People with muscle disease or a high spinal injury often keep some sideways movement in an arm but cannot lift it against gravity. They need a powered forearm support on the wheelchair, so that they can eat, drink and use a keyboard without a carer. A regional equipment-loan service will take 200 a year. It lends them out, refits them between users and pays for repairs in its own workshop.

The user raises and lowers the forearm with keys, or with their own switches, which have 3.5 mm plugs. On request the arm must float instead and follow a light push up or down. Releasing a key or losing power must leave the forearm at its height. Everything soft that touches the skin must come off for washing.

The support fits an existing bracket on the chair: a steel clamp with a 22 mm bore, 12 mm high, whose M6 bolt crosses the edge of the bore 6.5 mm above its lower end. The chair's lead ends in an M12 A-coded socket (IEC 61076-2-101).

This is a premium product. The maker is a small precision machine shop that cannot pay for moulds, and one fitter builds each arm.

| Need | Target or limit |
|---|---|
| Load | 4 kg (40 N), anywhere from wrist to elbow |
| Height travel | at least 350 mm, in at most 10 s |
| Reach from the mount | at least 450 mm at every height |
| Forearm tilt | 15° down to 60° up |
| Forearm width | up to 70 mm |
| Push to start a sideways move | at most 2 N |
| Mass without bracket | at most 4 kg |
| Supply | 24 V DC, at most 40 W |
| Protection | IP21 |

The designer's answer:

**What the arm has to carry**

The cradle carries 40 N. With the arm stretched out, that load and the arm's own weight put an estimated 39 N m on the chair mount. The hardest case for the cradle's supports is the whole 40 N at the wrist, 115 mm from the cradle's vertical pivot: 4.6 N m, or about 4.8 with the cradle's weight.

**Which movements get a motor**

The user can move sideways but not upwards, so the lift needs a drive. I left the tilt free.

| Choice | Option | At the brief's limits | Verdict |
|---|---|---|---|
| Sideways | Drives on four swivels | Four sets like the lift's motor, reducer and brake add 1.4 kg to about 3.0 kg | Over 4 kg |
| | Free swivels | The user supplies the motion | Chosen |
| Lift | Spring balance | Set for 40 N, it pushes up with 40 N once the forearm is out; keys cannot work it | Rejected |
| | Vertical slide | 350 mm of travel plus an 80 mm carriage stands 430 mm tall at all times | Rejected |
| | Driven boom | Column and hub stand 201 mm tall | Chosen |
| Links | Two of 188 mm | Fold to 228 mm | Rejected |
| | Three of 125 mm | Fold to 165 mm, for one more joint | Chosen |

The boom is 270 mm long and runs from 40° down to 55° up. That gives 270 × (sin 40° + sin 55°) = 395 mm of height.

**Keeping the forearm level**

The cradle sits 77 mm to one side of its hanger. If the hanger swung freely, 40 N × 77 mm = 3.1 N m would tip it once the cradle is swivelled 90°. The tilt drive called for below cannot hold it there, and one more motor would add mass at the far end. I use a levelling rod inside the boom, between a fixed pin 10 mm from the lift axis and a 10 mm crank at the tip.

The short crank keeps the rod out of sight but loads it heavily. At either end of the lift the lever shrinks to 10 × cos 47.5° = 6.8 mm, so 4.8 N m pulls with about 710 N. The rod's eyes are 11 mm wide round a 5.5 mm hole in 3 mm sheet. Their net section of about 17 mm² carries some 42 MPa.

**The lift drive**

The load needs 40 N × 0.27 m = 10.8 N m, and the moving parts bring that to an estimated 12.3.

| Item | Gives |
|---|---|
| Motor and 100:1 strain wave reducer | 0.25 N m × 100 × 70% = 17.5 N m, rated as 17 |
| Reducer rating | 24 N m |
| Brake on the rotor | 0.32 N m × 100 = 32 N m |
| Speed | 21°/s at 350 rpm |
| Output bearing, 50 × 66 × 8 | 5 kN |

A planetary gearbox with half a degree of backlash would leave 2.4 mm of play at the tip, and the floating mode would feel it. Floating also needs the load measured after the reducer's friction, so a spoked flange with four strain gauges joins reducer and boom.

The boom's spar is milled 7075. A load at the wrist hangs up to 121 mm to its side and twists it with 40 N × 0.121 m = 4.8 N m, which is some 32 MPa of shear in its pocketed part. The two legs of the rod's anchor bracket also serve as hard stops, 3° beyond the working range.

**Four swivels that start at a touch**

Each swivel has a hollow 15 mm steel shaft in two angular contact bearings, back to back. Without a spacer their lines of contact would cut the axis 17 mm apart, and 39 N m would load each with 2.3 kN against a rating of 2.5. A 12 mm spacer widens this to 29 mm, and the base has 3 mm more: 39 / 0.032 = 1.2 kN. With room for the nut below it, the stack reaches 34.5 mm up, which is more than the 27 mm link, so its collar rises into the member above. The base shaft carries about 128 MPa.

A person leaning on the stretched arm with 150 N would bring the root fillet of a 42CrMo4 spigot to about its yield, some 750 MPa, by estimate. The wall can hardly grow, because the inlet's collar must pass down the bore. The spigot is therefore of maraging steel, which yields at about 1700 MPa once aged: the lean takes it to 750 / 1700 = 44% of that. The bearings of the two lowest swivels do not pass: the lean alone loads each base bearing with 150 N × 0.645 m / 0.032 m = 3.0 kN and each in the second swivel with 150 N × 0.52 m / 0.029 m = 2.7 kN, over their 2.5, and can dent the races. Both pairs need a longer spacer or a larger size before release, which is not in the model yet.

**Power through turning joints**

The base swivel turns 320° and the others 300°, which would twist a plain lead. A two-way slip ring in each shaft passes 2 A; 40 W needs 1.7 A. Only the two supply wires cross the swivels, because the controller stands in the column under the drive. A plug and socket in each link let one link come out without soldering.

**Holding the forearm**

The cradle swivels 10° toward the boom and 120° away, and tilts from 20° down to 70° up. Its liner leaves 76 mm between the walls at its rim. The strap is one belt through two slots and under the liner, so no adhesive carries its pull. An elbow stay stops the forearm sliding back when the wrist is raised.

**Pieces and processes**

At 200 a year with no moulds, the load path is machined or cut from metal sheet, and the covers are sintered.

| Pieces | Material | Process | What it asks of the shape |
|---|---|---|---|
| Links, column frame, hub housing | 6061 | Milled | Rounded inside corners |
| Spar, carrier, anchor bracket | 7075 | Milled | Each seat or pin hole bored from one side |
| Spigot | Maraging steel | Turned, aged | Round section; notch and holes added |
| Swivel shafts | 42CrMo4 | Turned | Round sections; holes added |
| Tip crank | 16MnCr5 | Turned, hardened, ground | Run-out for the wheel |
| Swivel spacers, nuts | 303, 6061 | Turned | Cut from bar or tube |
| Cradle shell, elbow stay | 5052 | Laser-cut, bent | Even thickness |
| Levelling rod | 304 | Laser-cut, reamed | Flat |
| Shells, caps, keys | PA12 | Sintered | Walls near 2 mm, lapped seams |
| Liner, strap, pads | Fabric | Cut, sewn | Removable |

Motor, reducer, brake, bearings, slip rings, gauges, connectors and screws are bought.

**Building and repairing it**

The hub drive is built first and screwed to the column. The links are hung from the top down, each nut tightened from below before its cable cover closes. The base and spigot follow, then the boom's far shell, spar, rod and near shell. The cradle goes on last, held by one spring pin. For repair, the boom's trim strip peels off and three screws free its near shell. Caps prise off at a notch.

**Check against the brief**

None of the changes called for below is in the model that follows yet, and each of them holds up its release.

| Target | Verdict |
|---|---|
| 40 N, wrist to elbow | Missed: a load away from the tilt axis tips the cradle to a stop unless the user balances it. At the wrist it turns the cradle with 40 N × 0.085 m = 3.4 N m, so the tilt needs a self-locking drive, which adds mass and leads at the tip. Lift drive, bearings and rod have margin on paper, to be tested |
| 350 mm in 10 s | Travel met: 395 mm, of which the lower top stop called for below must leave 350. Time to be tested: 30° at quarter speed and 65° at full speed take 8.8 s, before starting and stopping |
| Reach 450 mm | Met: 530 mm with the boom fully up, 582 mm fully down |
| Tilt 15° down, 60° up | Met: 20° and 70° |
| Forearm 70 mm | Met: 76 mm |
| 2 N to start | To be tested; drag estimated at 0.15 N m or less per swivel |
| 4 kg | To be weighed; estimate 3.0 kg before the changes, which leaves 1.0 kg for all of them |
| 24 V, 40 W | To be tested: 9 W at the motor shaft and 5 W for the brake, before copper and electronic losses and what the tilt drive and swivel locks will draw |
| IP21 | To be tested: lapped seams, a roof over the controller, drain holes |
| Holds height without power or key | Boom met without power: the brake holds 32 N m and the reducer is rated for 24, against 12.3. Forearm missed until the tilt drive is in, as the free tilt lets the wrist drop. On a key's release the controller must close the brake, to be tested |
| Floating mode | To be tested |
| Washable soft parts | To be tested: liner and pads peel off, but the 44 mm cuff on the belt must be folded to pass a 33 mm slot |
| Clamp, chair lead, switches | Clamp and chair lead met: 22 mm notched stub and M12 plug. Switches met only for plugs under 8 mm thick: a 3.5 mm jack beside each key, soldered to the keypad board. The jacks' mouths lie 1.7 mm inside the remote's wall, so its holes are 8 mm wide to let the plug's body in. A thicker plug needs a slim extension lead, which must still be added to the parts |
| 200 a year, no moulds | Met by the processes above; not costed |
| Refit between users | Not shown: the wrist rest slides and the rail has three holes for the tilt axis, but the elbow stay has one position. The loan service must say what forearm lengths it serves |

Weak spots, of which I accept only the last:

- The swivels have no lock. On a slope the arm drifts downhill, so it must be held or taken off for driving. Each swivel needs a lock set from the remote; its torque on the chair's steepest slope and its wiring past the slip rings have to be worked out.
- The gap between boom and column closes to about 4 mm and can pinch a finger. Below 10° down the controller runs at quarter speed and backs off when it feels resistance. The cradle also passes the hub with only 2 to 3 mm. A soft gaiter must keep fingers out of the first gap, with its push on the gauges tested. The second must grow to 25 mm, the least gap for a finger in ISO 13854, by a lower top stop and a shorter elbow stay together, still to be laid out: a stop that keeps 350 mm of travel opens it to less than 20 mm.
- The arm sheds drips, not spray.

design.py (build123d, millimetres) builds the pieces and their assembly, and ends with product, the parts list, where each made piece names the folder of its shop programs. Its other words: bodies: what moves as one, the first standing still; joins: how the copies of a body hold; joints: a tree, each at 0 in the pose drawn; stops: copies that meet at the end of a range; loops: pins that close a linkage; couples: gears, screws, belts and cables; cables: drawn only; order: each copy with the way it comes from, and how far; show: about six seconds of the product at work; stands: false if it is held, hung or bolted down; mounted: what a wall, door or bench holds; bends: pressed aside as the other moves; carries: the load of its use; yearly: how many are made in a year; spec: the ratings, loads, sizes and flows of such a product; drives: what moves each axis; tools: tool points with their payload; unit: two parts of one bought reducer or screw. Part 1 of 5:

FILE: design.py
"""Powered forearm support for a wheelchair: four free swivels, one driven lift, a levelled tip and a cradle that swivels and tilts."""
import functools
import math
from bisect import bisect
from itertools import accumulate
from typing import NamedTuple

from build123d import *


UP, DOWN, FRONT, BACK, CENTRE = (0, 0, 1), (0, 0, -1), (0, -1, 0), (0, 1, 0), [(0, 0)]
PITCH = {2: 0.4, 2.5: 0.45, 3: 0.5, 4: 0.7, 5: 0.8, 6: 1}  # ISO coarse threads
CLEAR = {2: 2.2, 2.5: 2.9, 3: 3.4, 4: 4.5}  # clearance holes
SINK = 2.24  # ISO 10642 head over thread diameter
LEAD = 0.4  # lead-in chamfer of seats and spigots
SLIP, TIGHT, SNUG = 0.03, 0.02, 0.01  # play of a turned pilot; grip of a pressed dowel; grip of a small bearing's seat, N7
CORNER, SMALL_CORNER = 3.3, 2.1  # milled inside corners
WALL = 1.7  # sintered covers
SEAM = 0.2  # each of the column's shells stands back so far from the plane between them
TRIM, TRIM_GAP, TAPE = 0.85, 0.3, 0.05  # trim inlays: thickness, gap round them, adhesive under them
PLATE = 3.04  # stock sheet


def ring_of(radius, count, first, z):
    return [(radius * math.cos(a), radius * math.sin(a), z) for a in (math.radians(first + 360 * k / count) for k in range(count))]


def polar(radius, angle, z=0):
    return ring_of(radius, 1, angle, z)[0]


class Holes(NamedTuple):
    """Like holes that enter at spots and run along way. kind: drill, ream, tap (depth of thread) or sunk (for a countersunk screw of size d)."""
    kind: str
    d: float
    spots: list
    way: tuple
    depth: float
    through: bool = True

    @property
    def drilled(self):
        return self.depth + 2 * PITCH[self.d] * (not self.through) if self.kind == "tap" else self.depth + 0.7 * (self.kind == "ream" and not self.through)

    def places(self, lift=0):
        """Where a screw's seat lies in each hole, lift above its mouth."""
        return [Location(Plane(Vector(spot) - Vector(self.way) * lift, z_dir=-Vector(self.way))) for spot in self.spots]


# ---------------------------------------------------------------- axes and pose
LINK = 125  # between swivel axes
HEADINGS = (168.5, 69.5, 171)  # of the three links, from +x
SWING, BASE_SWING = 150, 160  # each way from straight
HUB_HEIGHT, HUB_FACE = 158, 30  # lift axis over the column's foot; hub face before the column's axis
BOOM, SLOPE = 270, 20.5
LIFT_LOW, LIFT_HIGH, OVERRUN = -40, 55, 3  # from level; the hard stops lie beyond
LIFT_MID = (LIFT_LOW + LIFT_HIGH) / 2
DROP_DEPTH, DROP, SIDEWAYS = 45.5, 90, 77  # tilt axis under the tip
CRADLE_SWING = (-10, 120)  # elbow toward the boom, and away from it: the forearm never comes under the boom
TILT, TILT_LOW, TILT_HIGH = 5, -20, 70

# ---------------------------------------------------------------- swivel links and base
LINK_END, LINK_WAIST, LINK_HIGH, LINK_GAP, LINK_EDGE = 40, 25, 27, 2, 0.6
STOREY = LINK_HIGH + LINK_GAP
CAP_D, CAP_HIGH = 38, 1.2
BOSS_HIGH, STUB_D, STUB_HIGH, INLET_D, INLET_HIGH = 34, 22, 12, 12, 5  # the stub is 22 h7, for the chair bracket's clamp; the inlet is an M12 A plug, IEC 61076-2-101
# The swivel's inside, in heights over the underside of the member that holds its bearings
SWIVEL_BEARING = (15, 28, 7)  # 7902, in pairs back to back: their lines of contact cut the axis 29 apart
SWIVEL_SEAT, SEAT_FLOOR, SWIVEL_SPACER = SWIVEL_BEARING[1] - SNUG, 8.5, 12
BASE_DROP = 3  # the base carries most, so its lower bearing lies so much lower
SEAT_TOP = SEAT_FLOOR + 2 * SWIVEL_BEARING[2] + SWIVEL_SPACER
SEAT_LIP_D, SEAT_MOUTH_D, SEAT_MOUTH_BALL, NUT_ROOM_D, NUT_ROOM_TOP = 24.6, 28.7, 6.35, 30, 6.5
COLLAR_D, COLLAR_TOP, TOOTH_TOP = 34.4, 37, 41.7
CLIP_GROOVE_D, CLIP_GROOVE_W = 29.4, 1.3  # DIN 472, 28 x 1.2
NUT_NOSE, NUT_D, NUT_HIGH, NUT_SLOT = 0.5, 21, 3.5, (2.4, 1)  # M15 x 1
# The same, over the underside of the member that holds the shaft
RECESS_D, RECESS_TOP, WEB_TOP, POCKET_D = 35, 13, 18.5, 36
SHAFT_BORE, SHAFT_PILOT, SHAFT_FLANGE_D, SHAFT_FLANGE, SHAFT_SCREW_R = 8, 18, 32, 3, 12.5
SHAFT_TOP, SHAFT_END, SHAFT_THREAD = WEB_TOP + SHAFT_FLANGE, 4.6 - STOREY, 5
LUG_W, LUG_R, LUG_LOW = 3.5, 14.2, 8.3  # the stop is a solid lug between the recess's wall and its roof; it meets the collar's tooth on 12 mm2 and bears about 70 N m
SLIP_RING, SLIP_RING_SUNK, RING_STUB = (8.5, 14), 6, (5, 3, 2.6)  # a capsule in the foot of each shaft; its rotor's stub: across, long, over its flats
FORK_D, FORK_SLOT, FORK_REACH = 7.6, 2.75, 5.5  # a fork on the lower member reaches up the shaft and holds that stub
SNAP_D, SNAP_LOW, SNAP_W, FINGER_W, FINGER_T, BARB = 37.4, 19, 2, 8, 0.9, 0.6  # the cap's groove and fingers
CHANNEL_W, CHANNEL_TOP, CHANNEL_FROM, CHANNEL_TO = 13, 25, 27, LINK - 25  # cable way, between its end centres
WINDOW_D, WINDOW_X = 12, 22.8  # from the channel into the cap's pocket, down to its floor: it passes a plug and drains the pocket
PRY_D, PRY_R, PRY_DEEP = 6.35, 21.5, 0.8  # a notch under the cap's rim
COVER_T, COVER_RIM, COVER_FROM, WEEP_D, WEEP_SPOTS = 2.5, 2.2, 19.5, 2, [(36, 0), (LINK - 19, 3)]
COUPLER, COUPLER_X, BASE_COUPLER_X = (12, 5.4, 3.6), 70, 3  # the plug and socket between two slip rings' leads, and between the first and the inlet's
SPIGOT_FLANGE, SPIGOT_ROOT, SPIGOT_PILOT, PILOT_HIGH, SPIGOT_SCREW_R = 5, 1.5, 26, 1.8, 16  # flange and root fillet bear a lean of 150 N on the stretched arm
INLET_RECESS, INLET_WELL, WELL_FLARE = (16, 4), (16.5, 9), (23, 14)  # diameters and floors, over the stub's end: for the lead's nut, the inlet's collar and the leads' slack
FORK_PLATE = 1.2  # plate and rim of the base's fork
STUB_NOTCH = (5.5, 1.5, 6.5)  # wide, deep, height: the clamp's M6 bolt lies in it, so the arm can neither lift out nor turn
BOSS_FOOT = LINK_HIGH - BOSS_HIGH + SPIGOT_FLANGE

SHAFT_TAPS = Holes("tap", 3, ring_of(SHAFT_SCREW_R, 6, 30, WEB_TOP), DOWN, WEB_TOP - RECESS_TOP)
SHAFT_SINKS = Holes("sunk", 3, ring_of(SHAFT_SCREW_R, 6, 30, SHAFT_TOP), DOWN, SHAFT_FLANGE)
COVER_SPOTS = [(x, y) for x in (26, LINK - 26) for y in (-9.5, 9.5)]
COVER_TAPS = Holes("tap", 2.5, [(x, y, COVER_T) for x, y in COVER_SPOTS], UP, 6.5, False)
COVER_SINKS = Holes("sunk", 2.5, [(x, y, 0) for x, y in COVER_SPOTS], UP, COVER_T)
SPIGOT_TAPS = Holes("tap", 3, ring_of(SPIGOT_SCREW_R, 6, 0, BOSS_FOOT), UP, 6, False)
SPIGOT_SINKS = Holes("sunk", 3, ring_of(SPIGOT_SCREW_R, 6, 0, STUB_HIGH), UP, SPIGOT_FLANGE)

# ---------------------------------------------------------------- column: z from its foot, +y away from the viewer
# Rows of a skin: place along it, low and high across, low and high the other way, fullness above and below, widest line
COLUMN_ROWS = [(0, -24, 24, -24, 23.6, 2, 2, 0), (26, -24.3, 24.3, -22.5, 25.9, 2, 2, 1.7), (50, -25, 25, -22, 28.4, 2, 2, 3.2), (78, -26, 26, -22.2, 31.8, 2, 2, 4.8),
               (104, -27, 27, -23, 35.4, 2, 2, 6.2), (121, -27.5, 27.5, -24.2, 37.5, 2, 2, 6.6), (146, -28, 28, -26, 39.5, 2, 2, 6.8)]
COLUMN_EDGE, COLUMN_WALL = 3, 2
BAND_LOW = [(-30, 43), (-10, 42), (8, 38.5), (19, 34), (27, 26)]  # the band's edges, (x, z)
BAND_HIGH = [(-30, 71.5), (-10, 72.5), (8, 73), (22, 76), (33, 84)]
FOOT_D = 39
FRAME_DISC_LOW, FRAME_DISC_TOP, FRAME_TOP, FRAME_HALF = 20, 30, 112, 17
FRAME_FRONT, FRAME_BACK, FRAME_RIB, FRAME_SLOT = -4, 3, 9, 27
FRAME_WINDOW = (24, 51, 85)  # wide, from, to: the controller's sockets stand in it
FRAME_EAR, SHELL_SPOTS = 4.5, [(-9, 36), (25, 100)]  # (x, z) of the shells' screws
TONGUE_END, TONGUE_SPOTS = 86, [(x, z) for x in (-7, 7) for z in (92, 106)]
CONTROLLER = (-16.8, 19.2, 43, 104)  # x and z of its edges
CONTROLLER_SPOTS, CONTROLLER_LIFT, BOARD_T, THIN_BOARD_T = [(x, z) for x in (-11, 11) for z in (47, 99)], 3, 1.6, 1
SOCKETS = {"motor": (-4.5, 80.5), "brake": (7.5, 80.5), "hall": (-6, 72), "rotor": (6, 72), "torque": (-6.2, 63.5), "keypad": (5.7, 63.5), "supply": (0, 55.5)}  # no two are alike
LAP_FROM, LAP_REACH, LAP_T, LAP_PLAY = 35, 2.5, 1, 0.25  # the near shell laps inside the far one
ROOF, ROOF_T = [(CONTROLLER[0] - 1.7, 105.5), (1, 109.5), (CONTROLLER[1] + 2.8, 105.5)], 1.2  # (x, z): it sheds drips past the controller
DOCK, DOCK_FACE, DOCK_MAGNETS, DOCK_PAD, DOCK_PEG = (9, 61), 28, 37, (22, 9), (3, 1.5)  # where the remote parks: two pads, each with a magnet between two pegs
DOCK_SPOTS, PEG_SPOTS = [(0, side * DOCK_MAGNETS) for side in (-1, 1)], [(x, side * DOCK_MAGNETS) for x in (-8, 8) for side in (-1, 1)]
LEAD_HOLE, LEAD_WAY, COIL, COIL_R, COIL_TURNS = (27, 19.2, 88), 44, (37, 50), 8.5, 7.5  # its lead

FOOT_SINKS = Holes("sunk", 3, ring_of(SHAFT_SCREW_R, 6, 30, RECESS_TOP), UP, WEB_TOP - RECESS_TOP)
FRAME_TAPS = Holes("tap", 3, ring_of(SHAFT_SCREW_R, 6, 30, SHAFT_TOP), UP, FRAME_DISC_TOP + CORNER / 2 - SHAFT_TOP)
FRAME_CABLE_HOLE = Holes("drill", 9, [(0, 0, SHAFT_TOP)], UP, 17, False)
TONGUE_SINKS = Holes("sunk", 4, [(x, FRAME_FRONT, z) for x, z in TONGUE_SPOTS], (0, 1, 0), FRAME_BACK - FRAME_FRONT)
CONTROLLER_TAPS = Holes("tap", 2.5, [(x, FRAME_FRONT, z) for x, z in CONTROLLER_SPOTS], (0, 1, 0), FRAME_BACK - FRAME_FRONT)
FRAME_SHELL_HOLES = Holes("drill", CLEAR[3], [(x, FRAME_FRONT, z) for x, z in SHELL_SPOTS], (0, 1, 0), FRAME_BACK - FRAME_FRONT)

# ---------------------------------------------------------------- hub: x toward the boom, y up, z is the depth behind the hub's face
HUB_R, HUB_EDGE, BARREL_END, HUB_BACK, HUB_DOME = 43, 5, 31, 96, (18, 47.5)
RING_OUT, RING_IN, FACE_T = 36.3, 29.5, 1.3
BARREL_FRONT, BARREL_ROOM, SHELL_SEAM, RIM_GAP = 0.3, 2.5, 15, 0.05  # the boom's shells brace each other rim to rim, and give what their bosses stray
# Strain wave cup set, size 17, 100 to 1
RATIO, SPLINE_D, SPLINE_W, SPLINE_PCD, CUP_PD, CUP_DEEP = 100, 60, 6.5, 54, 43.18, 21.4
CUP_BOSS, CUP_BORE, CUP_PCD, CUP_BOSS_T, WAVE_HUB, WAVE_PROUD, WAVE_BORE = 27.2, 11, 19, 3.6, 18.8, 4.6, 8
CUP_Z, CUP_SHIM = 19, 0.15  # a friction shim under the boss carries the torque
SPLINE_Z = CUP_Z + CUP_DEEP
WAVE_NOSE, WAVE_END = SPLINE_Z - WAVE_PROUD, SPLINE_Z + SPLINE_W - 0.3  # the wave generator's hub points into the cup
# Frameless motor 50 x 8
STATOR_D, STATOR_BORE, STACK, WINDING, ROTOR_D, ROTOR_BORE, ROTOR_PROUD, LEADS_R = 50, 35, 8, 4, 33.8, 26, 2, 21.1
STACK_Z, MOTOR_TURN = 56, 90
# The grease room is shut by a wall in the motor housing with a lip seal, an O-ring round the circular spline, the output bearing's seals and a plug in each of the flange's slots
WALL_FRONT, WALL_BACK, LIP_SEAL, SPLINE_RING, RING_ROOM, PLUG_T = WAVE_END + 1, STACK_Z - WINDING - 0.5, (10, 17, 3), 1, (62.6, 0.78), 3
# Output bearing, torque flange and housing
OUTPUT_BEARING, OUTPUT_Z, OUTPUT_NUT, OUTPUT_PITCH = (50, 66, 8), 24, (57, 2.5), 0.75  # an M50 x 0.75 nut clamps the inner ring
OUTPUT_SHIM, NIP = 0.2, 0.03  # the shim is chosen so that the outer ring stands proud by the nip, and the retainer clamps it
FLANGE_Z, FLANGE_D, FLANGE_BORE, FLANGE_END, SPOKE_BACK = 14, 62, 45, 34.5, 18
SLOT_R, SLOT_W, SPOKE_W, BOOM_SCREW_R = 16.4, 4.8, 4, 26
HOUSING_D, HOUSING_BACK, HOUSING_ROOM_D, HOUSING_WALL_Z, HOUSING_BORE = 80, 44.5, 61, 35, 46.5
RETAINER_T, RETAINER_BORE, RETAINER_SCREW_R = 3, 63, 36
ANCHOR_WAY = LIFT_MID + 180
CLAMP_T, NOSE_BEARING, TAIL_BEARING = 5, (4, 9, 4), (8, 16, 5)  # 684 and 688
MOTOR_CASE_D, MOTOR_FLANGE_T, MOTOR_CASE_END, CASE_SCREW_R, PLATE_SCREW_R, MOTOR_PLATE_T = 64, 5, 72, 36.5, 28.5, 3
BRAKE_Z, BRAKE_D, BRAKE_LONG, BRAKE_SCREW_R, SHAFT_FLAT = MOTOR_CASE_END + MOTOR_PLATE_T, 39, 14, 16.5, 0.6
WAVE_WASHER = (12.8, 15.6, 0.2, 0.9)  # bore, outside, sheet, height as fitted (1.9 free): it preloads the rotor's bearings, whose outer rings slide
TAIL_Z = BRAKE_Z - 1 - WAVE_WASHER[3] - TAIL_BEARING[2]
NOSE_Z = CUP_Z + CUP_BOSS_T + CLAMP_T - NOSE_BEARING[2]
MAGNET, ROTOR_END, MAGNET_SUNK, ENCODER_LIFT = (5, 5), 86, 3, 2  # the encoders' magnets are magnetised across
ENCODER_R, ENCODER_SOCKET_R, ENCODER_TURN = 19.5, 24.5, 215
TORQUE_BOARD_R, TORQUE_BOARD_SCREW_R, TORQUE_LIFT, TORQUE_SOCKET = 20, 21, 1, (3, -11)  # the gauges' leads and cover coat lie under the board
# Levelling parallelogram
CRANK, CRANK_EYE, ROD_PIN, ROD_PIN_LONG, ROD_W, ROD_Z, ROD_GUIDES = 10, 4.3, 4, 8, 7, 6.5, (90, 180, 250)
ROD_BUSH_D, ROD_BUSH_LONG = 5.5, 3  # lined with PTFE
ROD_EYE, ROD_PLAY = 5.5, 0.4  # the radius of the rod's eyes, which are twice as wide as their bushes, and the rod's room in the near shell
CRANK_SWING = (LIFT_HIGH - LIFT_LOW) / 2 + OVERRUN  # each way from square to the boom, to the hard stops
ANCHOR_NOSE, ANCHOR_Z, ANCHOR_BACK, ANCHOR_FOOT = 1.9, 3, 6.2, OUTPUT_Z - RETAINER_T  # the bracket: its boss, its plate, and where its legs stand
ANCHOR_CORNERS = [(-7, 8), (-7, -17), (42, -25), (42, 28)]
LEG_W, LEG_FROM, LEG_TO, OUTPUT_MAGNET_Z, DOWEL = 7, 12, 31, 4.2, (3, 10)  # the legs, in degrees from the bracket's middle, are the lift's stops
CRANK_WAY = LIFT_MID + 90
CRANK_SPOT = polar(CRANK, CRANK_WAY)[:2]

RETAINER_SPOTS = [p[:2] for p in ring_of(RETAINER_SCREW_R, 8, ANCHOR_WAY - 22.5, 0)]  # the first two hold the anchor bracket too
CABLE_WAY_R, CABLE_WAY_W, LEAD_SLOT_W = 37.2, 5.8, 3.4  # every way for a lead is open at the rim, so the leads are laid in with their plugs on
HUB_CABLE, HOUSING_FRONT = polar(CABLE_WAY_R, ANCHOR_WAY)[:2], OUTPUT_Z + NIP
RETAINER_SINKS = Holes("sunk", 3, [(*p, OUTPUT_Z - RETAINER_T) for p in RETAINER_SPOTS[2:]], UP, RETAINER_T)
RETAINER_HOLES = Holes("drill", CLEAR[3], [(*p, OUTPUT_Z - RETAINER_T) for p in RETAINER_SPOTS[:2]], UP, RETAINER_T)
RETAINER_DOWEL_HOLES = Holes("ream", DOWEL[0] + SNUG, [polar(RETAINER_SCREW_R, ANCHOR_WAY + turn, ANCHOR_FOOT) for turn in (-LEG_TO, LEG_TO)], UP, RETAINER_T)
RETAINER_TAPS = Holes("tap", 3, [(*p, HOUSING_FRONT) for p in RETAINER_SPOTS], UP, 6, False)
SPLINE_TAPS = Holes("tap", 3, ring_of(SPLINE_PCD / 2, 12, 0, SPLINE_Z), DOWN, SPLINE_Z - HOUSING_WALL_Z)
CASE_TAPS = Holes("tap", 3, ring_of(CASE_SCREW_R, 4, 40, HOUSING_BACK), DOWN, 6, False)
TONGUE_TAPS = Holes("tap", 4, [(-x, z - HUB_HEIGHT, HOUSING_BACK) for x, z in TONGUE_SPOTS], DOWN, HOUSING_BACK - HUB_FACE - FRAME_BACK)
CASE_HOLES = Holes("drill", CLEAR[3], ring_of(CASE_SCREW_R, 4, 40, HOUSING_BACK + MOTOR_FLANGE_T), DOWN, MOTOR_FLANGE_T)
HUB_COVER_TAPS = Holes("tap", 3, ring_of(CASE_SCREW_R, 3, 55, HOUSING_BACK + MOTOR_FLANGE_T), DOWN, MOTOR_FLANGE_T)
PLATE_TAPS = Holes("tap", 3, ring_of(PLATE_SCREW_R, 4, 45, MOTOR_CASE_END), DOWN, 6, False)
PLATE_HOLES = Holes("drill", CLEAR[3], ring_of(PLATE_SCREW_R, 4, 45, BRAKE_Z), DOWN, MOTOR_PLATE_T)
PHASE_TURNS = [MOTOR_TURN + 180 + turn for turn in (-10, 10, 30)]
BRAKE_TAPS = Holes("tap", 2.5, ring_of(BRAKE_SCREW_R, 3, ENCODER_TURN, BRAKE_Z), DOWN, MOTOR_PLATE_T + 1)
ENCODER_SPOTS = [p[:2] for p in ring_of(BRAKE_SCREW_R, 3, 60, 0)]
CUP_SINKS = Holes("sunk", 3, ring_of(CUP_PCD / 2, 6, 0, FLANGE_Z), UP, CUP_Z - FLANGE_Z)
CLAMP_TAPS = Holes("tap", 3, ring_of(CUP_PCD / 2, 6, 0, CUP_Z + CUP_BOSS_T + CLAMP_T), DOWN, CLAMP_T)
BOOM_TAPS = Holes("tap", 4, ring_of(BOOM_SCREW_R, 6, 0, FLANGE_Z), UP, 7, False)
BOOM_DOWEL_HOLES = Holes("ream", 3 - TIGHT, ring_of(BOOM_SCREW_R + 1, 2, 30, FLANGE_Z), UP, 5, False)
TORQUE_BOARD_TAPS = Holes("tap", 2, ring_of(TORQUE_BOARD_SCREW_R, 2, 90, FLANGE_Z), UP, SPOKE_BACK - FLANGE_Z)
# The anchor bracket's own x runs along ANCHOR_WAY
ANCHOR_SINKS = Holes("sunk", 3, ring_of(RETAINER_SCREW_R, 8, -22.5, ANCHOR_Z)[:2], UP, ANCHOR_FOOT - ANCHOR_Z)
ANCHOR_DOWEL_HOLES = Holes("ream", DOWEL[0] - TIGHT, [polar(RETAINER_SCREW_R, turn, ANCHOR_FOOT) for turn in (-LEG_TO, LEG_TO)], DOWN, DOWEL[1] - RETAINER_T + 0.2, False)
ANCHOR_PIN_HOLE = Holes("ream", ROD_PIN - TIGHT, [polar(CRANK, CRANK_WAY - ANCHOR_WAY, ANCHOR_BACK)], DOWN, ANCHOR_BACK - ANCHOR_NOSE)
ROD_HOLES = Holes("ream", ROD_BUSH_D - TIGHT, [(0, 0, 0), (BOOM, 0, 0)], UP, PLATE)

# ---------------------------------------------------------------- boom: x along it, y up, z as in the hub
BOOM_ROWS = [(0, 2, 30.5, -29, 41.5, 2.4, 4, 5), (41, 2, 30.5, -25, 36, 2.4, 4, 5), (83, 2, 30.3, -21, 31, 2.5, 4, 5), (130, 2, 29.5, -16.7, 27, 2.7, 4, 5),
             (175, 2, 28.5, -13, 23, 3.1, 4, 5), (210, 2, 28, -11, 20.5, 3.5, 4, 5), (240, 2, 27.5, -10.6, 18.7, 3.9, 4, 5), (295, 2, 27, -10.6, 16.8, 4, 4, 5)]
NOSE, NOSE_LEAN, NOSE_EDGE, BOOM_WALL = 284, 10, 2, 1.9
STRIP = [(55, 45), (55, 33), (77, 9.5), (226, 7.5), (235, 16), (235, 45)]  # the strip from the side
TIP_EYE = 9
TIP_SEAM = (257, 15, 0.5, 0.4)  # a fine seam runs round the boom behind its tip: where it crosses the axis, its lean, width and depth
BOOM_LAP, BOOM_LAP_T, BARREL_REBATE = (20, 250), 0.9, 0.6  # the near shell laps inside the far one, all round the barrel and along the arm's top; the barrel is rebated for it
HOLLOW, SPAR_NOTCH = (6.6, 31.6, 28.2), [(41, -3), (66, -27), (30, -27)]  # clear the column's shoulder at the low stop
SPAR_FRONT, SPAR_BACK, SPAR_FLOOR, SPAR_RIB, SPAR_ROOT = 10, 20, FLANGE_Z, 3.5, 32
SPAR_EAR_R, SPAR_TAIL_R, SPAR_HOLE_R, TIP_BOSS_R, CRANK_ROOM = 39.5, 31.5, 20.5, 8.3, 16
SPAR_ARM = [(20, 28), (BOOM, TIP_BOSS_R), (BOOM, -TIP_BOSS_R), (BOOM - 20, -7.5), (200, -7.5), (20, -20.5)]
SPAR_POCKETS = [(76, 108), (112, 144), (156, 186), (190, 219)]
BOOM_SPOTS = [(70, -6), (150, -4), (225, -2)]  # the shells' screws, from the far side
STOP_WAY = 180 - LEG_TO - CRANK_SWING  # where a leg's end lies at the hard stop, from the boom's axis
SPAR_SINKS = Holes("sunk", 4, ring_of(BOOM_SCREW_R, 6, 0, SPAR_FRONT), UP, FLANGE_Z - SPAR_FRONT)
SPAR_DOWEL_HOLES = Holes("drill", 3.1, ring_of(BOOM_SCREW_R + 1, 2, 30, SPAR_FRONT), UP, FLANGE_Z - SPAR_FRONT)
SPAR_SHELL_HOLES = Holes("drill", CLEAR[3], [(*p, SPAR_FRONT) for p in BOOM_SPOTS], UP, SPAR_BACK - SPAR_FRONT)

# ---------------------------------------------------------------- small pivots, drop link and carrier: z from the tip axis
PIVOT_BEARING, PIVOT_RING, PIVOT_RING_D, PIVOT_LIP, PIVOT_LIP_D = (6, 13, 5), 1.5, 8, 1, 11  # 686
PIVOT_SPACER, PIVOT_SEAT, PIVOT_PLAY = 17, PIVOT_BEARING[1] - SNUG, 0.4  # of the cradle's swivel; spacer and rings centre themselves in their bore
PIVOT_STACK = 2 * PIVOT_BEARING[2] + PIVOT_SPACER
TILT_SLEEVE = 21  # the tilt turns in two needle bearings of 2.6 kN static, on a hardened sleeve between two thrust rings; its stop puts 0.7 kN on the outer one
DRAG_RING, DRAG_SQUEEZE = (8, 2.5), 0.5  # an O-ring between them drags on the sleeve with about 0.07 N m, so the empty cradle stays as it is left
NEEDLE_BEARING_BORE = 8  # shaft diameter, inside the needles
NEEDLE_BEARING_OD = 12  # outside diameter, once pressed in
NEEDLE_BEARING_L = 8  # width
NEEDLE_BEARING_NEEDLE = 1.5  # needle diameter
NEEDLE_BEARING_N = 15  # needles
NEEDLE_BEARING_WALL = 0.5  # cup wall
NEEDLE_SEAT, THRUST_RING = NEEDLE_BEARING_OD - 0.03, (8, 14, 0.5)  # an R7 bore for two HK0808, at the tip and in the tilt, and DIN 988 rings
TIP_SEAT_Z, TIP_BOSS_END, TIP_PIN_END, CRANK_HUB_R, PIN_RELIEF = 14, 32, 58, 7, (7.7, 1.3)
TIP_PIN, CRANK_BACK = NEEDLE_BEARING_BORE - SNUG / 2, TIP_SEAT_Z - THRUST_RING[2]  # h6, hardened and ground
DROP_D, DROP_DOME, DROP_END, PLUG_D, PLUG_END = 28, -2, -45, 14, -9
TIP_PLAY = 0.1  # end play
SPRING_PIN_D, SPRING_PIN_L, SPRING_PIN_WALL, SPRING_PIN_CHAMFER, SPRING_PIN_SLOT = 3, 24, 0.6, 0.6, 0.36  # ISO 8752, through drop link, plug and crank
DROP_FLAT = DROP_DEPTH - TIP_BOSS_END - TIP_PLAY - THRUST_RING[2]
CARRIER_TOP, SEAT_MOUTH_Z = DROP_END + PIVOT_LIP - PIVOT_RING, DROP_END + PIVOT_LIP + PIVOT_STACK + 1
CARRIER_BEND, CARRIER_END, CARRIER_END_D, CARRIER_LOW = 35, 43, 20.4, 1.5 - DROP  # it curves under the cradle; its end hangs 4 below the rail, round the tilt bearings
CARRIER_MOUTH = (THRUST_RING[1] + 0.6, CARRIER_END + 2 * THRUST_RING[2] + TIP_PLAY - TILT_SLEEVE)  # wide, and where the bearing seat begins
SWIVEL_PIN_R, SWIVEL_SLOT, TILT_LUG = 9.6, (3.4, 3), 3  # stops
SHOULDER_HEAD, SHOULDER_THREAD, SHOULDER_SUNK = (10, 4.5), 9.5, 10  # so much of the shoulder stands in a reamed pilot, which takes the bending off its neck
SHOULDERS = (SHOULDER_SUNK + PIVOT_STACK + 2 * PIVOT_RING, 30)  # ISO 7379, 6 x 40 and 6 x 30
PILOT_DEEP = SHOULDER_SUNK + 0.5
CRANK_PIN_HOLE = Holes("ream", ROD_PIN - TIGHT, [(*CRANK_SPOT, SPAR_FRONT)], UP, CRANK_BACK - SPAR_FRONT)  # ground in the hardened eye
DROP_CROSS_HOLE = Holes("ream", NEEDLE_BEARING_BORE + SNUG, [(0, -DROP_FLAT, 0)], (0, 1, 0), DROP_FLAT + DROP_D / 2)
PLUG_CROSS_HOLE = Holes("drill", NEEDLE_BEARING_BORE + 0.1, [(0, -PLUG_D / 2, 0)], (0, 1, 0), PLUG_D)
CRANK_CROSS_HOLE, PLUG_PIN_HOLE, DROP_PIN_HOLE = (Holes("drill", SPRING_PIN_D, [(d / 2, 0, z)], (-1, 0, 0), d) for d, z in ((NEEDLE_BEARING_BORE + 0.2, DROP_DEPTH), (PLUG_D, 0), (DROP_D, 0)))
SWIVEL_PILOT = Holes("ream", PIVOT_BEARING[0], [(0, 0, CARRIER_TOP)], DOWN, PILOT_DEEP, False)
SWIVEL_TAP = Holes("tap", 5, [(0, 0, CARRIER_TOP - PILOT_DEEP)], DOWN, SHOULDER_THREAD + 1, False)
SWIVEL_PIN_HOLE = Holes("ream", DOWEL[0] - TIGHT, [(0, SWIVEL_PIN_R, CARRIER_TOP)], DOWN, DOWEL[1] - SWIVEL_SLOT[1], False)

# ---------------------------------------------------------------- cradle: x toward the elbow, z up, from the tilt axis under its middle
TROUGH_BEND, TROUGH_FLAT, TROUGH_FRONT, TROUGH_REAR, TROUGH_RIM = 36, 8, -70, 45, 39  # rolled from sheet: inside radius, and half its flat floor
RAIL_HALF, RAIL_W, RAIL_FRONT, RAIL_REAR, RAIL_BOSS_FRONT = 5, 24, -53, 13, -30
RAIL_SIDE = CARRIER_END + THRUST_RING[2] - SIDEWAYS
TROUGH_R = TROUGH_BEND + PLATE
TROUGH_MID, TROUGH_SIDE = RAIL_HALF + TROUGH_R, TROUGH_FLAT + TROUGH_R
# Liner, cuff and pads are knitted spacer fabric with bound edges. Liner and pads are sewn to hook-and-loop tape and the cuff to the strap, so all come off to be washed
LINER_T, LINER_RIM, GRIP_T, LINER_TAPES = 4, 38, 1.5, [(-19, -3), (24, 40)]
CUFF, CUFF_T, CUFF_BEND, CUFF_ARCH, CUFF_DIP = (-70, -26), 3, 4, 86, 7  # two tight bends and an arch between them; it starts below the trough's middle
STRAP, STRAP_T, TAB_T, TAB_SPAN = (-57, -27), 1.5, 2, (1, 49)  # 30 mm webbing; degrees along the arch
BELT_SLOT, BELT_SLOT_DIP, BELT_BEND = (33, 1.5), 52, 2  # long and its corners; degrees under the trough's middle: the strap is one belt, through a slot in each wall and under the liner
HOOK_T, HOOK_WRAP, STRAP_TAIL = 1, 30, 22  # hook tape covers the belt's inner end, and the loop pile of its outer end runs on down the far side: it closes on a forearm of 90
WRIST_FROM, WRIST_LONG, WRIST_R, WRIST_HALF, WRIST_CORNER, WRIST_RISE = -71.5, 28, 34, 38, 11, 4  # the wrist's pad runs on from the liner at its level and rises toward the hand; degrees each side
REST_WALL, REST_INSET, REST_EDGE, KEEL = 2.5, 1.5, 1, (-70, -90)  # the pad overhangs the rest's rounded rim; the keel runs out under it
SLIDE_W, SLIDE_LOW, SLIDE_END, GUIDE_FLOOR = 18, 0.2, -36, 0  # the wrist rest's tongue
STAY_EYE, STAY_EYE_R = (39, 46), 14
STAY_TOP = [(49.5, 51), (57.5, 43), (73, 34.5), (91, 30.5), (102, 32), (109, 37), (113.5, 45.5), (114.5, 53)]
STAY_LOW = [(40, 33), (52, 27), (67, 20), (89, 17.5), (103, 22), (116, 33.5), (121.5, 40), (126, 43)]
STAY_HIGH, STAY_CORNER = 60, 4  # behind the boom it rises to its full height, so that it lies square on the bending die
STAY_T, STAY_BEND = 6.35, 10  # the forearm that slides onto it at full tilt puts about 55 MPa on its neck, a third of its yield
STAY_BACK, STAY_REACH, ELBOW_PAD_T = 137, 10, 5  # the elbow plate; it clears the hub at full lift and full tilt
EAR_R, STAY_SCREW, STAY_PEG, PEG_PITCH = 13, (STAY_EYE[0], 49), (3, 6), 16  # a flush screw and two pegs hold the stay on the trough's ear
BALANCE_PILOTS = Holes("ream", PIVOT_BEARING[0], [(x, RAIL_SIDE, 0) for x in (0, -8, -16)], BACK, PILOT_DEEP, False)
BALANCE_TAPS = Holes("tap", 5, [(x, y + PILOT_DEEP, z) for x, y, z in BALANCE_PILOTS.spots], BACK, SWIVEL_TAP.depth, False)
TROUGH_SPOTS = [(-25, 0), (4, 0)]
RAIL_TAPS = Holes("tap", 4, [(*p, RAIL_HALF) for p in TROUGH_SPOTS], DOWN, 2 * RAIL_HALF)
SLIDE_TAP = Holes("tap", 4, [(-46, 0, GUIDE_FLOOR)], DOWN, RAIL_HALF + GUIDE_FLOOR)
TROUGH_SINKS = Holes("sunk", 4, [(*p, RAIL_HALF + PLATE) for p in TROUGH_SPOTS], DOWN, PLATE)
EAR_SINK = Holes("sunk", 4, [(STAY_SCREW[0], PLATE - TROUGH_SIDE, STAY_SCREW[1])], FRONT, PLATE)
EAR_PEG_HOLES = Holes("drill", STAY_PEG[0] + 0.1, [(STAY_SCREW[0] + side * PEG_PITCH / 2, -TROUGH_SIDE, STAY_SCREW[1]) for side in (-1, 1)], BACK, PLATE)
STAY_TAP = Holes("tap", 4, [(STAY_SCREW[0], -TROUGH_SIDE, STAY_SCREW[1])], FRONT, STAY_T)
PEG_SUNK = 3.2
STAY_PEG_HOLES = Holes("drill", STAY_PEG[0] - TIGHT, EAR_PEG_HOLES.spots, FRONT, PEG_SUNK + 0.5, False)  # blind, and reamed to the floor

# ---------------------------------------------------------------- remote: y along it, z toward its keys
REMOTE_W, REMOTE_L, REMOTE_CORNER, REMOTE_TOP, REMOTE_WALL = 32, 102, 5, 16, 1.5
REMOTE_LAP = 2.5  # the lid is the deep half: its wall comes down over the tray's rim, so a spill runs off past the seam
KEYPAD_W, KEYPAD_ENDS, KEYPAD_TOP = 25, (-47.5, 35), 6
KEYPAD_Z = KEYPAD_TOP - BOARD_T
KEY_X, KEY_FROM, KEY_PITCH, KEY_D, KEY_FLOAT, KEY_NUB, SWITCH_HIGH = 6, -35, 15, 10, 0.5, (4, 0.5), 6
KEY_SPOTS = [(KEY_X, KEY_FROM + KEY_PITCH * k) for k in (1, 2, 3, 0)]  # plus, minus, mode and stop; the lead's end is the lower, so stop is on top and plus over minus
STOP_PROUD = 2.5  # the keys that move the lift lie flush, so a brush leaves them alone; the stop key is found by touch
MEMBRANE_Z, MEMBRANE_T, MEMBRANE_HOLE = KEYPAD_TOP + SWITCH_HIGH, 0.5, 5.8  # a rubber sheet, stuck under the lid, shuts the keys' gaps
LIGHT_PIPE = (2, 8)  # it shuts the lamp's hole
JACK_SPOTS, JACK_PEGS, JACK_Z, JACK_HOLE = [y for _, y in KEY_SPOTS], (1.8, 8.8), KEYPAD_TOP + 2.5, 8  # beside each key a 3.5 mm jack for the user's own switch; a blank shuts those not in use
REMOTE_SPOTS, LAMP_SPOT, DOCK_MAGNET = [(-6, -44), (9, 22)], (-7, 20), (6, 2)
LEAD_D, LEAD_Z = 2.5, 8  # the coiled lead, and its height in the remote
SADDLE_Y, SADDLE, SADDLE_WAY, SADDLE_GAP, SADDLE_RIB = 42.5, (17, 7), 3.4, 1.8, 1.2  # two screws draw a saddle on the tray against one in the lid, and two pairs of ribs flatten the lead's sheath by 0.7
SADDLE_SPOTS, SCREW_SEATS = [(-5, SADDLE_Y), (5, SADDLE_Y)], (2, 4)  # heights of the heads' seats: under the board, and in the clamp

# ---------------------------------------------------------------- bought parts
CAP_HEAD, PAN_HEAD, SOCKET_KEY = {2.5: 4.5, 3: 5.5}, {2: (4, 1.6), 2.2: (4.2, 1.8), 2.5: (5, 2.1)}, {2.5: 1.5, 3: 2, 4: 2.5, 5: 3}
GROMMET_HOLE, GROMMET_D, GROMMET_LIP, BLANK_HEAD = 5, 7.5, 1, (10, 1)
GLAND_THREAD, GLAND_PITCH, GLAND_STUB, GLAND_FLATS, GLAND_HIGH, GLAND_NUT, GLAND_PANEL = 8, 1.25, 6, 11, 10, 3, 2  # it grips the lead at the column; the lead's crimps pass it, and then go into their plug
SWITCH_W, SWITCH_BODY, SWITCH_BUTTON, SWITCH_LEGS, SWITCH_TRAVEL = 6, 3.5, 3.5, (8, 4.5), 0.25
JACK, JACK_NOSE, JACK_BORE, JACK_PEG = (12, 6, 5), (4.9, 1.8), 3.6, (1.2, 1.2)  # its nose ends just inside the lid's wall, so the board still goes straight in
BRAKE_SEAT, BRAKE_HUB, LEADS_LONG, GAUGE = 8.4, 11.5, 8, (3.5, 3, 0.1)
SUPPLY_D, PHASE_D, SIGNAL_D, PHASE_PITCH = 1, 1.4, 2, 3  # cables


# ================================================================ shared features
def half_section(corners):
    """A turned piece's outline through (radius, z); a third number chamfers that corner."""
    points = []
    for before, (r, z, *cut), after in zip([corners[-1], *corners], corners, [*corners[1:], corners[0]]):
        here = Vector(r, z)
        points += [here + (Vector(*other[:2]) - here).normalized() * cut[0] for other in (before, after)] if cut else [here]
    with BuildSketch(Plane.XZ) as half:
        Polygon(*points, align=None)
    return half.sketch


def hexagon(flats):
    with BuildSketch() as outline:
        RegularPolygon(flats / 2, 6, major_radius=False, rotation=30)
    return outline.sketch


def round_inside(sketch, radius):
    """The sketch with the cutter's radius in each of its inside corners."""
    face = sketch.faces()[0]
    near = [face.center_location.x_axis.direction.rotate(Axis((0, 0, 0), face.normal_at()), 15 + 30 * k) * 0.05 for k in range(12)]
    return face.fillet_2d(radius, [v for v in face.outer_wire().vertices() if sum(face.is_inside(Vector(v) + step) for step in near) > 6])


def sleeve(bore, outside, low, high, edge=0.2):
    return [(bore / 2, low, edge), (outside / 2, low, edge), (outside / 2, high, edge), (bore / 2, high, edge)]


def posts(spots, d, low, high, on=Plane.XY, mode=Mode.ADD):
    """Round bars at spots of a plane, in the piece that is being built."""
    with Locations(*[on.location * Pos(x, y, (low + high) / 2) for x, y in spots]):
        Cylinder(d / 2, abs(high - low), mode=mode)


def bores(spots, d, low, high, on=Plane.XY):
    posts(spots, d, low, high, on, Mode.SUBTRACT)


def block(x0, x1, y0, y1, z0, z1, mode=Mode.ADD):
    with Locations(((x0 + x1) / 2, (y0 + y1) / 2, (z0 + z1) / 2)):
        Box(abs(x1 - x0), abs(y1 - y0), abs(z1 - z0), mode=mode)


def mouth(spot, d, way, size=LEAD):
    """The lead-in of a bore."""
    with Locations(Location(Plane(spot, z_dir=way))):
        Cone(d / 2 + size, d / 2 - 0.1, size + 0.1, align=(Align.CENTER, Align.CENTER, Align.MIN), mode=Mode.SUBTRACT)


def drill(*patterns):
    """Cuts each pattern of holes into the piece that is being built."""
    for h in patterns:
        r = (CLEAR[h.d] if h.kind == "sunk" else h.d) / 2
        core = {"tap": r - PITCH.get(h.d, 0) / 2, "ream": r - 0.1}.get(h.kind, r)
        start = [(SINK * h.d / 2, 0.5), (SINK * h.d / 2, 0), (r, r - SINK * h.d / 2)] if h.kind == "sunk" else [(r, 0)]
        end = [(0, -h.depth)] if h.through else [*([(core, -h.depth), (core, -h.drilled)] if core < r else []), (0, -h.drilled - 0.6 * core)]
        tool = Solid.revolve(half_section([(0, start[0][1]), *start, (r, -h.depth), *end]).face(), 360, Axis.Z)
        with Locations(*h.places()):
            add(tool, mode=Mode.SUBTRACT)


def turned(corners, *patterns):
    with BuildPart() as piece:
        revolve(half_section(corners), axis=Axis.Z)
        drill(*patterns)
    return piece.part


ACROSS = Plane(origin=(0, 0, 0), x_dir=(1, 0, 0), z_dir=(0, -1, 0))  # (x, z) spots; heights count toward the viewer


def skin_section(x, y0, y1, z0, z1, above, below, mid):
    """One closed outline of a skin; 2 is an ellipse, 4 nearly square."""
    fine = []
    for t in (2 * math.pi * k / 720 for k in range(721)):
        power, high = (2 / above, z1 - mid) if math.sin(t) >= 0 else (2 / below, z0 - mid)
        fine.append(Vector(x, (y0 + y1) / 2 + (y1 - y0) / 2 * math.copysign(abs(math.cos(t)) ** power, math.cos(t)), mid + high * abs(math.sin(t)) ** power))
    run = [0, *accumulate((b - a).length for a, b in zip(fine, fine[1:]))]
    spots = [(bisect(run, s := run[-1] * (k + 0.3) / 28) - 1, s) for k in range(28)]
    points = [fine[i] + (fine[i + 1] - fine[i]) * ((s - run[i]) / (run[i + 1] - run[i])) for i, s in spots]
    return Wire([Edge.make_spline(points, periodic=True, parameters=list(range(29)))])


def skin(rows, on, inset=0, count=12):
    """A smooth solid through rows, resampled at even steps; inset gives the room inside a wall."""
    rates = [[(v - u) / (b[0] - a[0]) for u, v in zip(a, b)] for a, b in zip(rows, rows[1:])]
    slopes = [rates[0], *([2 * p * q / (p + q) if p * q > 0 else 0 for p, q in zip(a, b)] for a, b in zip(rates, rates[1:])), rates[-1]]
    sections = []
    for x in (rows[0][0] + (rows[-1][0] - rows[0][0]) * i / (count - 1) for i in range(count)):
        k = min(bisect([r[0] for r in rows], x), len(rows) - 1) - 1
        h = rows[k + 1][0] - rows[k][0]
        t = (x - rows[k][0]) / h
        r = [(1 + 2 * t) * (1 - t) ** 2 * a + t * (1 - t) ** 2 * h * p + t * t * (3 - 2 * t) * b + t * t * (t - 1) * h * q for a, b, p, q in zip(rows[k], rows[k + 1], slopes[k], slopes[k + 1])]
        sections.append(on * skin_section(x, r[1] + inset, r[2] - inset, r[3] + inset, r[4] - inset, *r[5:]))
    return Solid.make_loft(sections)

# ================================================================ base and swivel links
def link_plan(inset=0):
    """Two round ends joined by hollow flanks."""
    flank = ((LINK / 2) ** 2 + (LINK_WAIST / 2) ** 2 - (LINK_END / 2) ** 2) / (LINK_END - LINK_WAIST)
    r, waist = LINK_END / 2 - inset, LINK_WAIST / 2 - inset
    x, y, _ = Vector(LINK / 2, LINK_WAIST / 2 + flank).normalized() * r
    with BuildSketch() as plan:
        with BuildLine():
            ThreePointArc((x, y), (-r, 0), (x, -y))
            ThreePointArc((x, -y), (LINK / 2, -waist), (LINK - x, -y))
            ThreePointArc((LINK - x, -y), (LINK + r, 0), (LINK - x, y))
            ThreePointArc((LINK - x, y), (LINK / 2, waist), (x, y))
        make_face()
    return plan.sketch


def cover_plan(play=0):
    with BuildSketch() as plan:
        add(link_plan(COVER_RIM + play))
        with Locations((COVER_FROM + play, 0)):
            Rectangle(LINK, LINK, align=(Align.MAX, Align.CENTER), mode=Mode.SUBTRACT)
        fillet(plan.vertices().group_by(Axis.X)[0], 3.5)
    return plan.sketch


def recess_plan():
    """The recess round its stop lug."""
    with BuildSketch() as plan:
        Circle(RECESS_D / 2)
        with Locations((LUG_R, 0)):
            Rectangle(RECESS_D, LUG_W, align=(Align.MIN, Align.CENTER), mode=Mode.SUBTRACT)
        fillet(plan.vertices().group_by(Axis.X)[-1], SMALL_CORNER)
    return plan.sketch


def tooth_plan(swing):
    """The stop on a collar's rim: each end has the shape of the lug's flank that it meets."""
    with BuildSketch() as plan:
        Circle(COLLAR_D / 2)
        Circle(SWIVEL_SEAT / 2 + LEAD, mode=Mode.SUBTRACT)
        for side in (1, -1):
            add(recess_plan(), rotation=side * swing, mode=Mode.INTERSECT)
    return Sketch([plan.faces().sort_by(SortBy.AREA)[0]])


def recess():
    """Takes the collar of the member below, in the piece that is being built."""
    bores(CENTRE, RECESS_D, 0, LUG_LOW)
    extrude(recess_plan(), amount=RECESS_TOP, dir=UP, mode=Mode.SUBTRACT)


def channel_plan(end):
    with BuildSketch() as plan:
        SlotCenterPoint(((CHANNEL_FROM + end) / 2, 0), (end, 0), CHANNEL_W)
    return plan.sketch


def make_link():
    far = [(LINK, 0)]
    with BuildPart() as link:
        extrude(link_plan(), amount=LINK_HIGH, dir=UP)
        chamfer(link.edges().group_by(Axis.Z)[0] + link.edges().group_by(Axis.Z)[-1], LINK_EDGE)
        # The far end holds the next swivel's bearings in a collar
        posts(far, COLLAR_D, LINK_HIGH, COLLAR_TOP)
        extrude(Pos(LINK, 0, COLLAR_TOP) * tooth_plan(SWING), amount=TOOTH_TOP - COLLAR_TOP, dir=UP)
        bores(far, SWIVEL_SEAT, SEAT_FLOOR, COLLAR_TOP)
        with Locations((LINK, 0, COLLAR_TOP + LEAD)):  # a rounded lead-in that passes under the tooth
            Torus((SEAT_MOUTH_D - SEAT_MOUTH_BALL) / 2, SEAT_MOUTH_BALL / 2, mode=Mode.SUBTRACT)
        bores(far, CLIP_GROOVE_D, SEAT_TOP, SEAT_TOP + CLIP_GROOVE_W)
        bores(far, SEAT_LIP_D, 0, SEAT_FLOOR)
        bores(far, NUT_ROOM_D, 0, NUT_ROOM_TOP)
        # The near end takes the shaft from above and the collar below it from underneath
        recess()
        bores([(0, 0)], SHAFT_PILOT, 0, WEB_TOP)
        bores([(0, 0)], POCKET_D, WEB_TOP, LINK_HIGH)
        mouth((0, 0, WEB_TOP), SHAFT_PILOT, DOWN)
        bores([(0, 0)], SNAP_D, SNAP_LOW, SNAP_LOW + SNAP_W)
        # Cable way and the seat of its cover
        extrude(cover_plan(), amount=COVER_T, dir=UP, mode=Mode.SUBTRACT)
        for end, top in ((CHANNEL_TO, CHANNEL_TOP), (LINK, NUT_ROOM_TOP)):
            extrude(channel_plan(end), amount=top, dir=UP, mode=Mode.SUBTRACT)
        with BuildSketch(Plane.XY.offset(CHANNEL_TOP)):
            SlotCenterPoint(((CHANNEL_FROM + WINDOW_X) / 2, 0), (WINDOW_X, 0), WINDOW_D)
        extrude(amount=WEB_TOP - CHANNEL_TOP, mode=Mode.SUBTRACT)
        bores([(0, -PRY_R)], PRY_D, LINK_HIGH - PRY_DEEP, LINK_HIGH)
        drill(SHAFT_TAPS, COVER_TAPS)
    return link.part


def fork(x, low, high):
    """It turns a slip ring's rotor, whose leads leave through its slot."""
    posts([(x, 0)], FORK_D, low, high)
    block(x - SPIGOT_PILOT, x + RING_STUB[0] / 2 + 0.3, -FORK_SLOT / 2, FORK_SLOT / 2, low, high, Mode.SUBTRACT)


def make_channel_cover():
    with BuildPart() as cover:
        extrude(cover_plan(0.3), amount=COVER_T, dir=UP)
        with BuildSketch(Plane.XY.offset(COVER_T)):  # the leads dip under the swivel's nut
            SlotCenterPoint((LINK - 20, 0), (LINK, 0), CHANNEL_W - 3)
        extrude(amount=-COVER_T / 2, mode=Mode.SUBTRACT)
        fork(LINK, COVER_T / 2, SHAFT_END + STOREY + FORK_REACH)
        bores(WEEP_SPOTS, WEEP_D, 0, COVER_T)
        drill(COVER_SINKS)
    return cover.part


def make_base_fork():
    """In the spigot's heights. Its rim stops on the shoulder in the boss, and the base's coupler hangs under its plate."""
    wide, top = SPIGOT_PILOT - 0.3, BASE_ROOM_TOP + BOSS_OVER_STUB
    with BuildPart() as piece:
        posts(CENTRE, wide, FORK_FLOOR, top)
        bores(CENTRE, wide - 2 * FORK_PLATE, FORK_FLOOR + FORK_PLATE, top)
        fork(0, FORK_FLOOR, BASE_SHAFT_END + FORK_REACH)
    return piece.part


def make_joint_cap():
    r, tip, catch = POCKET_D / 2 - 0.1, SNAP_LOW + 0.2 - LINK_HIGH, SNAP_LOW + SNAP_W - LINK_HIGH
    with BuildPart() as cap:
        revolve(half_section([(r - FINGER_T, 0), (r - FINGER_T, tip, 0.3), (r - 0.1, tip), (r + BARB, catch - BARB), (r, catch), (r, 0)]), axis=Axis.Z)
        with BuildSketch():  # four snap fingers, whose ramps let go at about 25 N, so that the cap can be prised off the cable
            with PolarLocations(r, 4, 45):
                Rectangle(FINGER_W, FINGER_W)
        extrude(amount=tip, mode=Mode.INTERSECT)
        posts([(0, 0)], CAP_D, 0, CAP_HIGH)
        fillet(cap.edges().group_by(Axis.Z)[-1], CAP_HIGH * 0.7)
    return cap.part


BASE_FLOOR, BASE_ROOM_TOP = SEAT_FLOOR - BASE_DROP, NUT_ROOM_TOP - BASE_DROP
FLANGE_TOP = STUB_HIGH + SPIGOT_FLANGE  # these heights are over the stub's end
SPIGOT_TOP, BOSS_OVER_STUB = FLANGE_TOP + PILOT_HIGH, FLANGE_TOP - BOSS_FOOT
FORK_FLOOR, BASE_SHAFT_END = SPIGOT_TOP + 0.2, SHAFT_END + STOREY - BASE_DROP + BOSS_OVER_STUB
BASE_SECTION = [(SPIGOT_PILOT / 2, BOSS_FOOT, LEAD), (LINK_END / 2, BOSS_FOOT, 0.2), (LINK_END / 2, LINK_HIGH, LINK_EDGE), (COLLAR_D / 2, LINK_HIGH), (COLLAR_D / 2, COLLAR_TOP),
                (SWIVEL_SEAT / 2, COLLAR_TOP, LEAD), (SWIVEL_SEAT / 2, BASE_FLOOR), (SEAT_LIP_D / 2, BASE_FLOOR), (SEAT_LIP_D / 2, BASE_ROOM_TOP), (SPIGOT_PILOT / 2, BASE_ROOM_TOP)]
SPIGOT_SECTION = [(INLET_D / 2, INLET_RECESS[1]), (INLET_RECESS[0] / 2, INLET_RECESS[1]), (INLET_RECESS[0] / 2, 0, LEAD), (STUB_D / 2, 0, 1), (STUB_D / 2, STUB_HIGH), (LINK_END / 2, STUB_HIGH, 0.3),
                  (LINK_END / 2, FLANGE_TOP, 0.2), ((SPIGOT_PILOT - SLIP) / 2, FLANGE_TOP), ((SPIGOT_PILOT - SLIP) / 2, SPIGOT_TOP, LEAD), (WELL_FLARE[0] / 2, SPIGOT_TOP),
                  (WELL_FLARE[0] / 2, WELL_FLARE[1] + (WELL_FLARE[0] - INLET_WELL[0]) / 2), (INLET_WELL[0] / 2, WELL_FLARE[1]), (INLET_WELL[0] / 2, INLET_WELL[1]), (INLET_D / 2, INLET_WELL[1])]
RING_SEAT_D, RING_SEAT_DEEP = SLIP_RING[0] + 0.1, SLIP_RING_SUNK + SLIP_RING[1]
SPACER_GUIDE, GUIDE_LONG = SHAFT_PILOT + 0.4, 2  # a rib in the outer spacer keeps the inner one in line until the shaft comes
NUT_SECTION = [(SWIVEL_BEARING[0] / 2, 0), (NUT_D / 2, 0, 0.3), (NUT_D / 2, NUT_HIGH - NUT_NOSE), (SHAFT_PILOT / 2, NUT_HIGH - NUT_NOSE), (SHAFT_PILOT / 2, NUT_HIGH), (SWIVEL_BEARING[0] / 2, NUT_HIGH)]


def make_base_boss():
    with BuildPart() as boss:
        revolve(half_section(BASE_SECTION), axis=Axis.Z)
        bores([(0, 0)], CLIP_GROOVE_D, SEAT_TOP, SEAT_TOP + CLIP_GROOVE_W)
        extrude(Pos(0, 0, COLLAR_TOP) * tooth_plan(BASE_SWING), amount=TOOTH_TOP - COLLAR_TOP, dir=UP)
        drill(SPIGOT_TAPS)
    return boss.part


def spigot_section():
    half = half_section(SPIGOT_SECTION).face()
    return half.fillet_2d(SPIGOT_ROOT, half.vertices().sort_by_distance((STUB_D / 2, 0, STUB_HIGH))[:1])


def make_spigot():
    wide, deep, height = STUB_NOTCH
    with BuildPart() as spigot:
        revolve(spigot_section(), axis=Axis.Z)
        block(-STUB_D, STUB_D, deep - STUB_D / 2, -STUB_D, height - wide / 2, height + wide / 2, Mode.SUBTRACT)
        drill(SPIGOT_SINKS)
    return spigot.part


def shaft_section(drop):
    end, pilot, flange = SHAFT_END - drop, (SHAFT_PILOT - SLIP) / 2, (SHAFT_FLANGE_D - SLIP) / 2
    return [(RING_SEAT_D / 2, end, 0.7), (SWIVEL_BEARING[0] / 2, end, 0.7), (SWIVEL_BEARING[0] / 2, SEAT_TOP - STOREY), (pilot, SEAT_TOP - STOREY, 0.3), (pilot, WEB_TOP), (flange, WEB_TOP), (flange, SHAFT_TOP),
            (SHAFT_BORE / 2, SHAFT_TOP, 1), (SHAFT_BORE / 2, end + RING_SEAT_DEEP), (RING_SEAT_D / 2, end + RING_SEAT_DEEP)]


def make_swivel_shaft():
    return turned(shaft_section(0), SHAFT_SINKS)


def make_base_shaft():
    return turned(shaft_section(BASE_DROP), SHAFT_SINKS)


def nut_slots(d):
    """For a pronged socket."""
    wide, deep = NUT_SLOT
    with BuildSketch() as slots:
        with PolarLocations(d / 2 - deep + wide, 4):
            SlotOverall(2 * wide, wide)
    return slots.sketch


def make_swivel_nut():
    with BuildPart() as nut:
        revolve(half_section(NUT_SECTION), axis=Axis.Z)
        extrude(nut_slots(NUT_D), amount=NUT_HIGH, dir=UP, mode=Mode.SUBTRACT)
    return nut.part


def inner_spacer_section(drop):
    """Each inner spacer is lapped 0.01 shorter than its outer one, which preloads the bearings."""
    return sleeve(SWIVEL_BEARING[0] + 0.1, SHAFT_PILOT, 0, SWIVEL_SPACER + drop)


def outer_spacer_section(drop):
    long = SWIVEL_SPACER + drop
    low, high = (long - GUIDE_LONG) / 2, (long + GUIDE_LONG) / 2
    return [*sleeve(SEAT_LIP_D, SWIVEL_BEARING[1] - 0.1, 0, long), (SEAT_LIP_D / 2, high + 3), (SPACER_GUIDE / 2, high), (SPACER_GUIDE / 2, low), (SEAT_LIP_D / 2, low - 3)]


def make_inner_spacer():
    return turned(inner_spacer_section(0))


def make_base_inner_spacer():
    return turned(inner_spacer_section(BASE_DROP))


def make_outer_spacer():
    return turned(outer_spacer_section(0))


def make_base_outer_spacer():
    return turned(outer_spacer_section(BASE_DROP))


# ================================================================ column
UPRIGHT = Plane(origin=(0, 0, 0), x_dir=(0, 0, 1), z_dir=(1, 0, 0))  # the column's rows run up z
LEAD_FACE = Plane(LEAD_HOLE, x_dir=UP, z_dir=polar(1, LEAD_WAY))
FOOT_SECTION = [(RECESS_D / 2, 0, LEAD), (FOOT_D / 2, 0, LEAD), (FOOT_D / 2, WEB_TOP, LEAD), (SHAFT_PILOT / 2, WEB_TOP, LEAD), (SHAFT_PILOT / 2, LUG_LOW), (RECESS_D / 2, LUG_LOW)]


def make_column_foot():
    with BuildPart() as foot:
        revolve(half_section(FOOT_SECTION), axis=Axis.Z)
        recess()
        drill(FOOT_SINKS)
    return foot.part


def frame_plan(ear=True):
    """The upright plate as (x, z); it flares into the disc."""
    with BuildSketch() as plan:
        with Locations((0, FRAME_DISC_TOP)):
            Rectangle(2 * FRAME_HALF, FRAME_TOP - FRAME_DISC_TOP, align=(Align.CENTER, Align.MIN))
            Rectangle(FOOT_D + 4, FRAME_DISC_TOP - FRAME_DISC_LOW, align=(Align.CENTER, Align.MAX))
        if ear:
            SlotCenterPoint((FRAME_HALF, SHELL_SPOTS[1][1]), SHELL_SPOTS[1], 2 * FRAME_EAR)
    return round_inside(plan.sketch, CORNER)


def frame_slot():
    """The hub's tongue lies between the ribs."""
    with BuildSketch() as slot:
        with Locations((0, FRAME_DISC_TOP)):
            RectangleRounded(FRAME_SLOT, FRAME_TOP - FRAME_DISC_TOP + 2 * CORNER, CORNER, align=(Align.CENTER, Align.MIN))
    return slot.sketch


def frame_window():
    wide, low, high = FRAME_WINDOW
    with BuildSketch() as window:
        with Locations((0, (low + high) / 2)):
            RectangleRounded(wide, high - low, SMALL_CORNER)
    return window.sketch
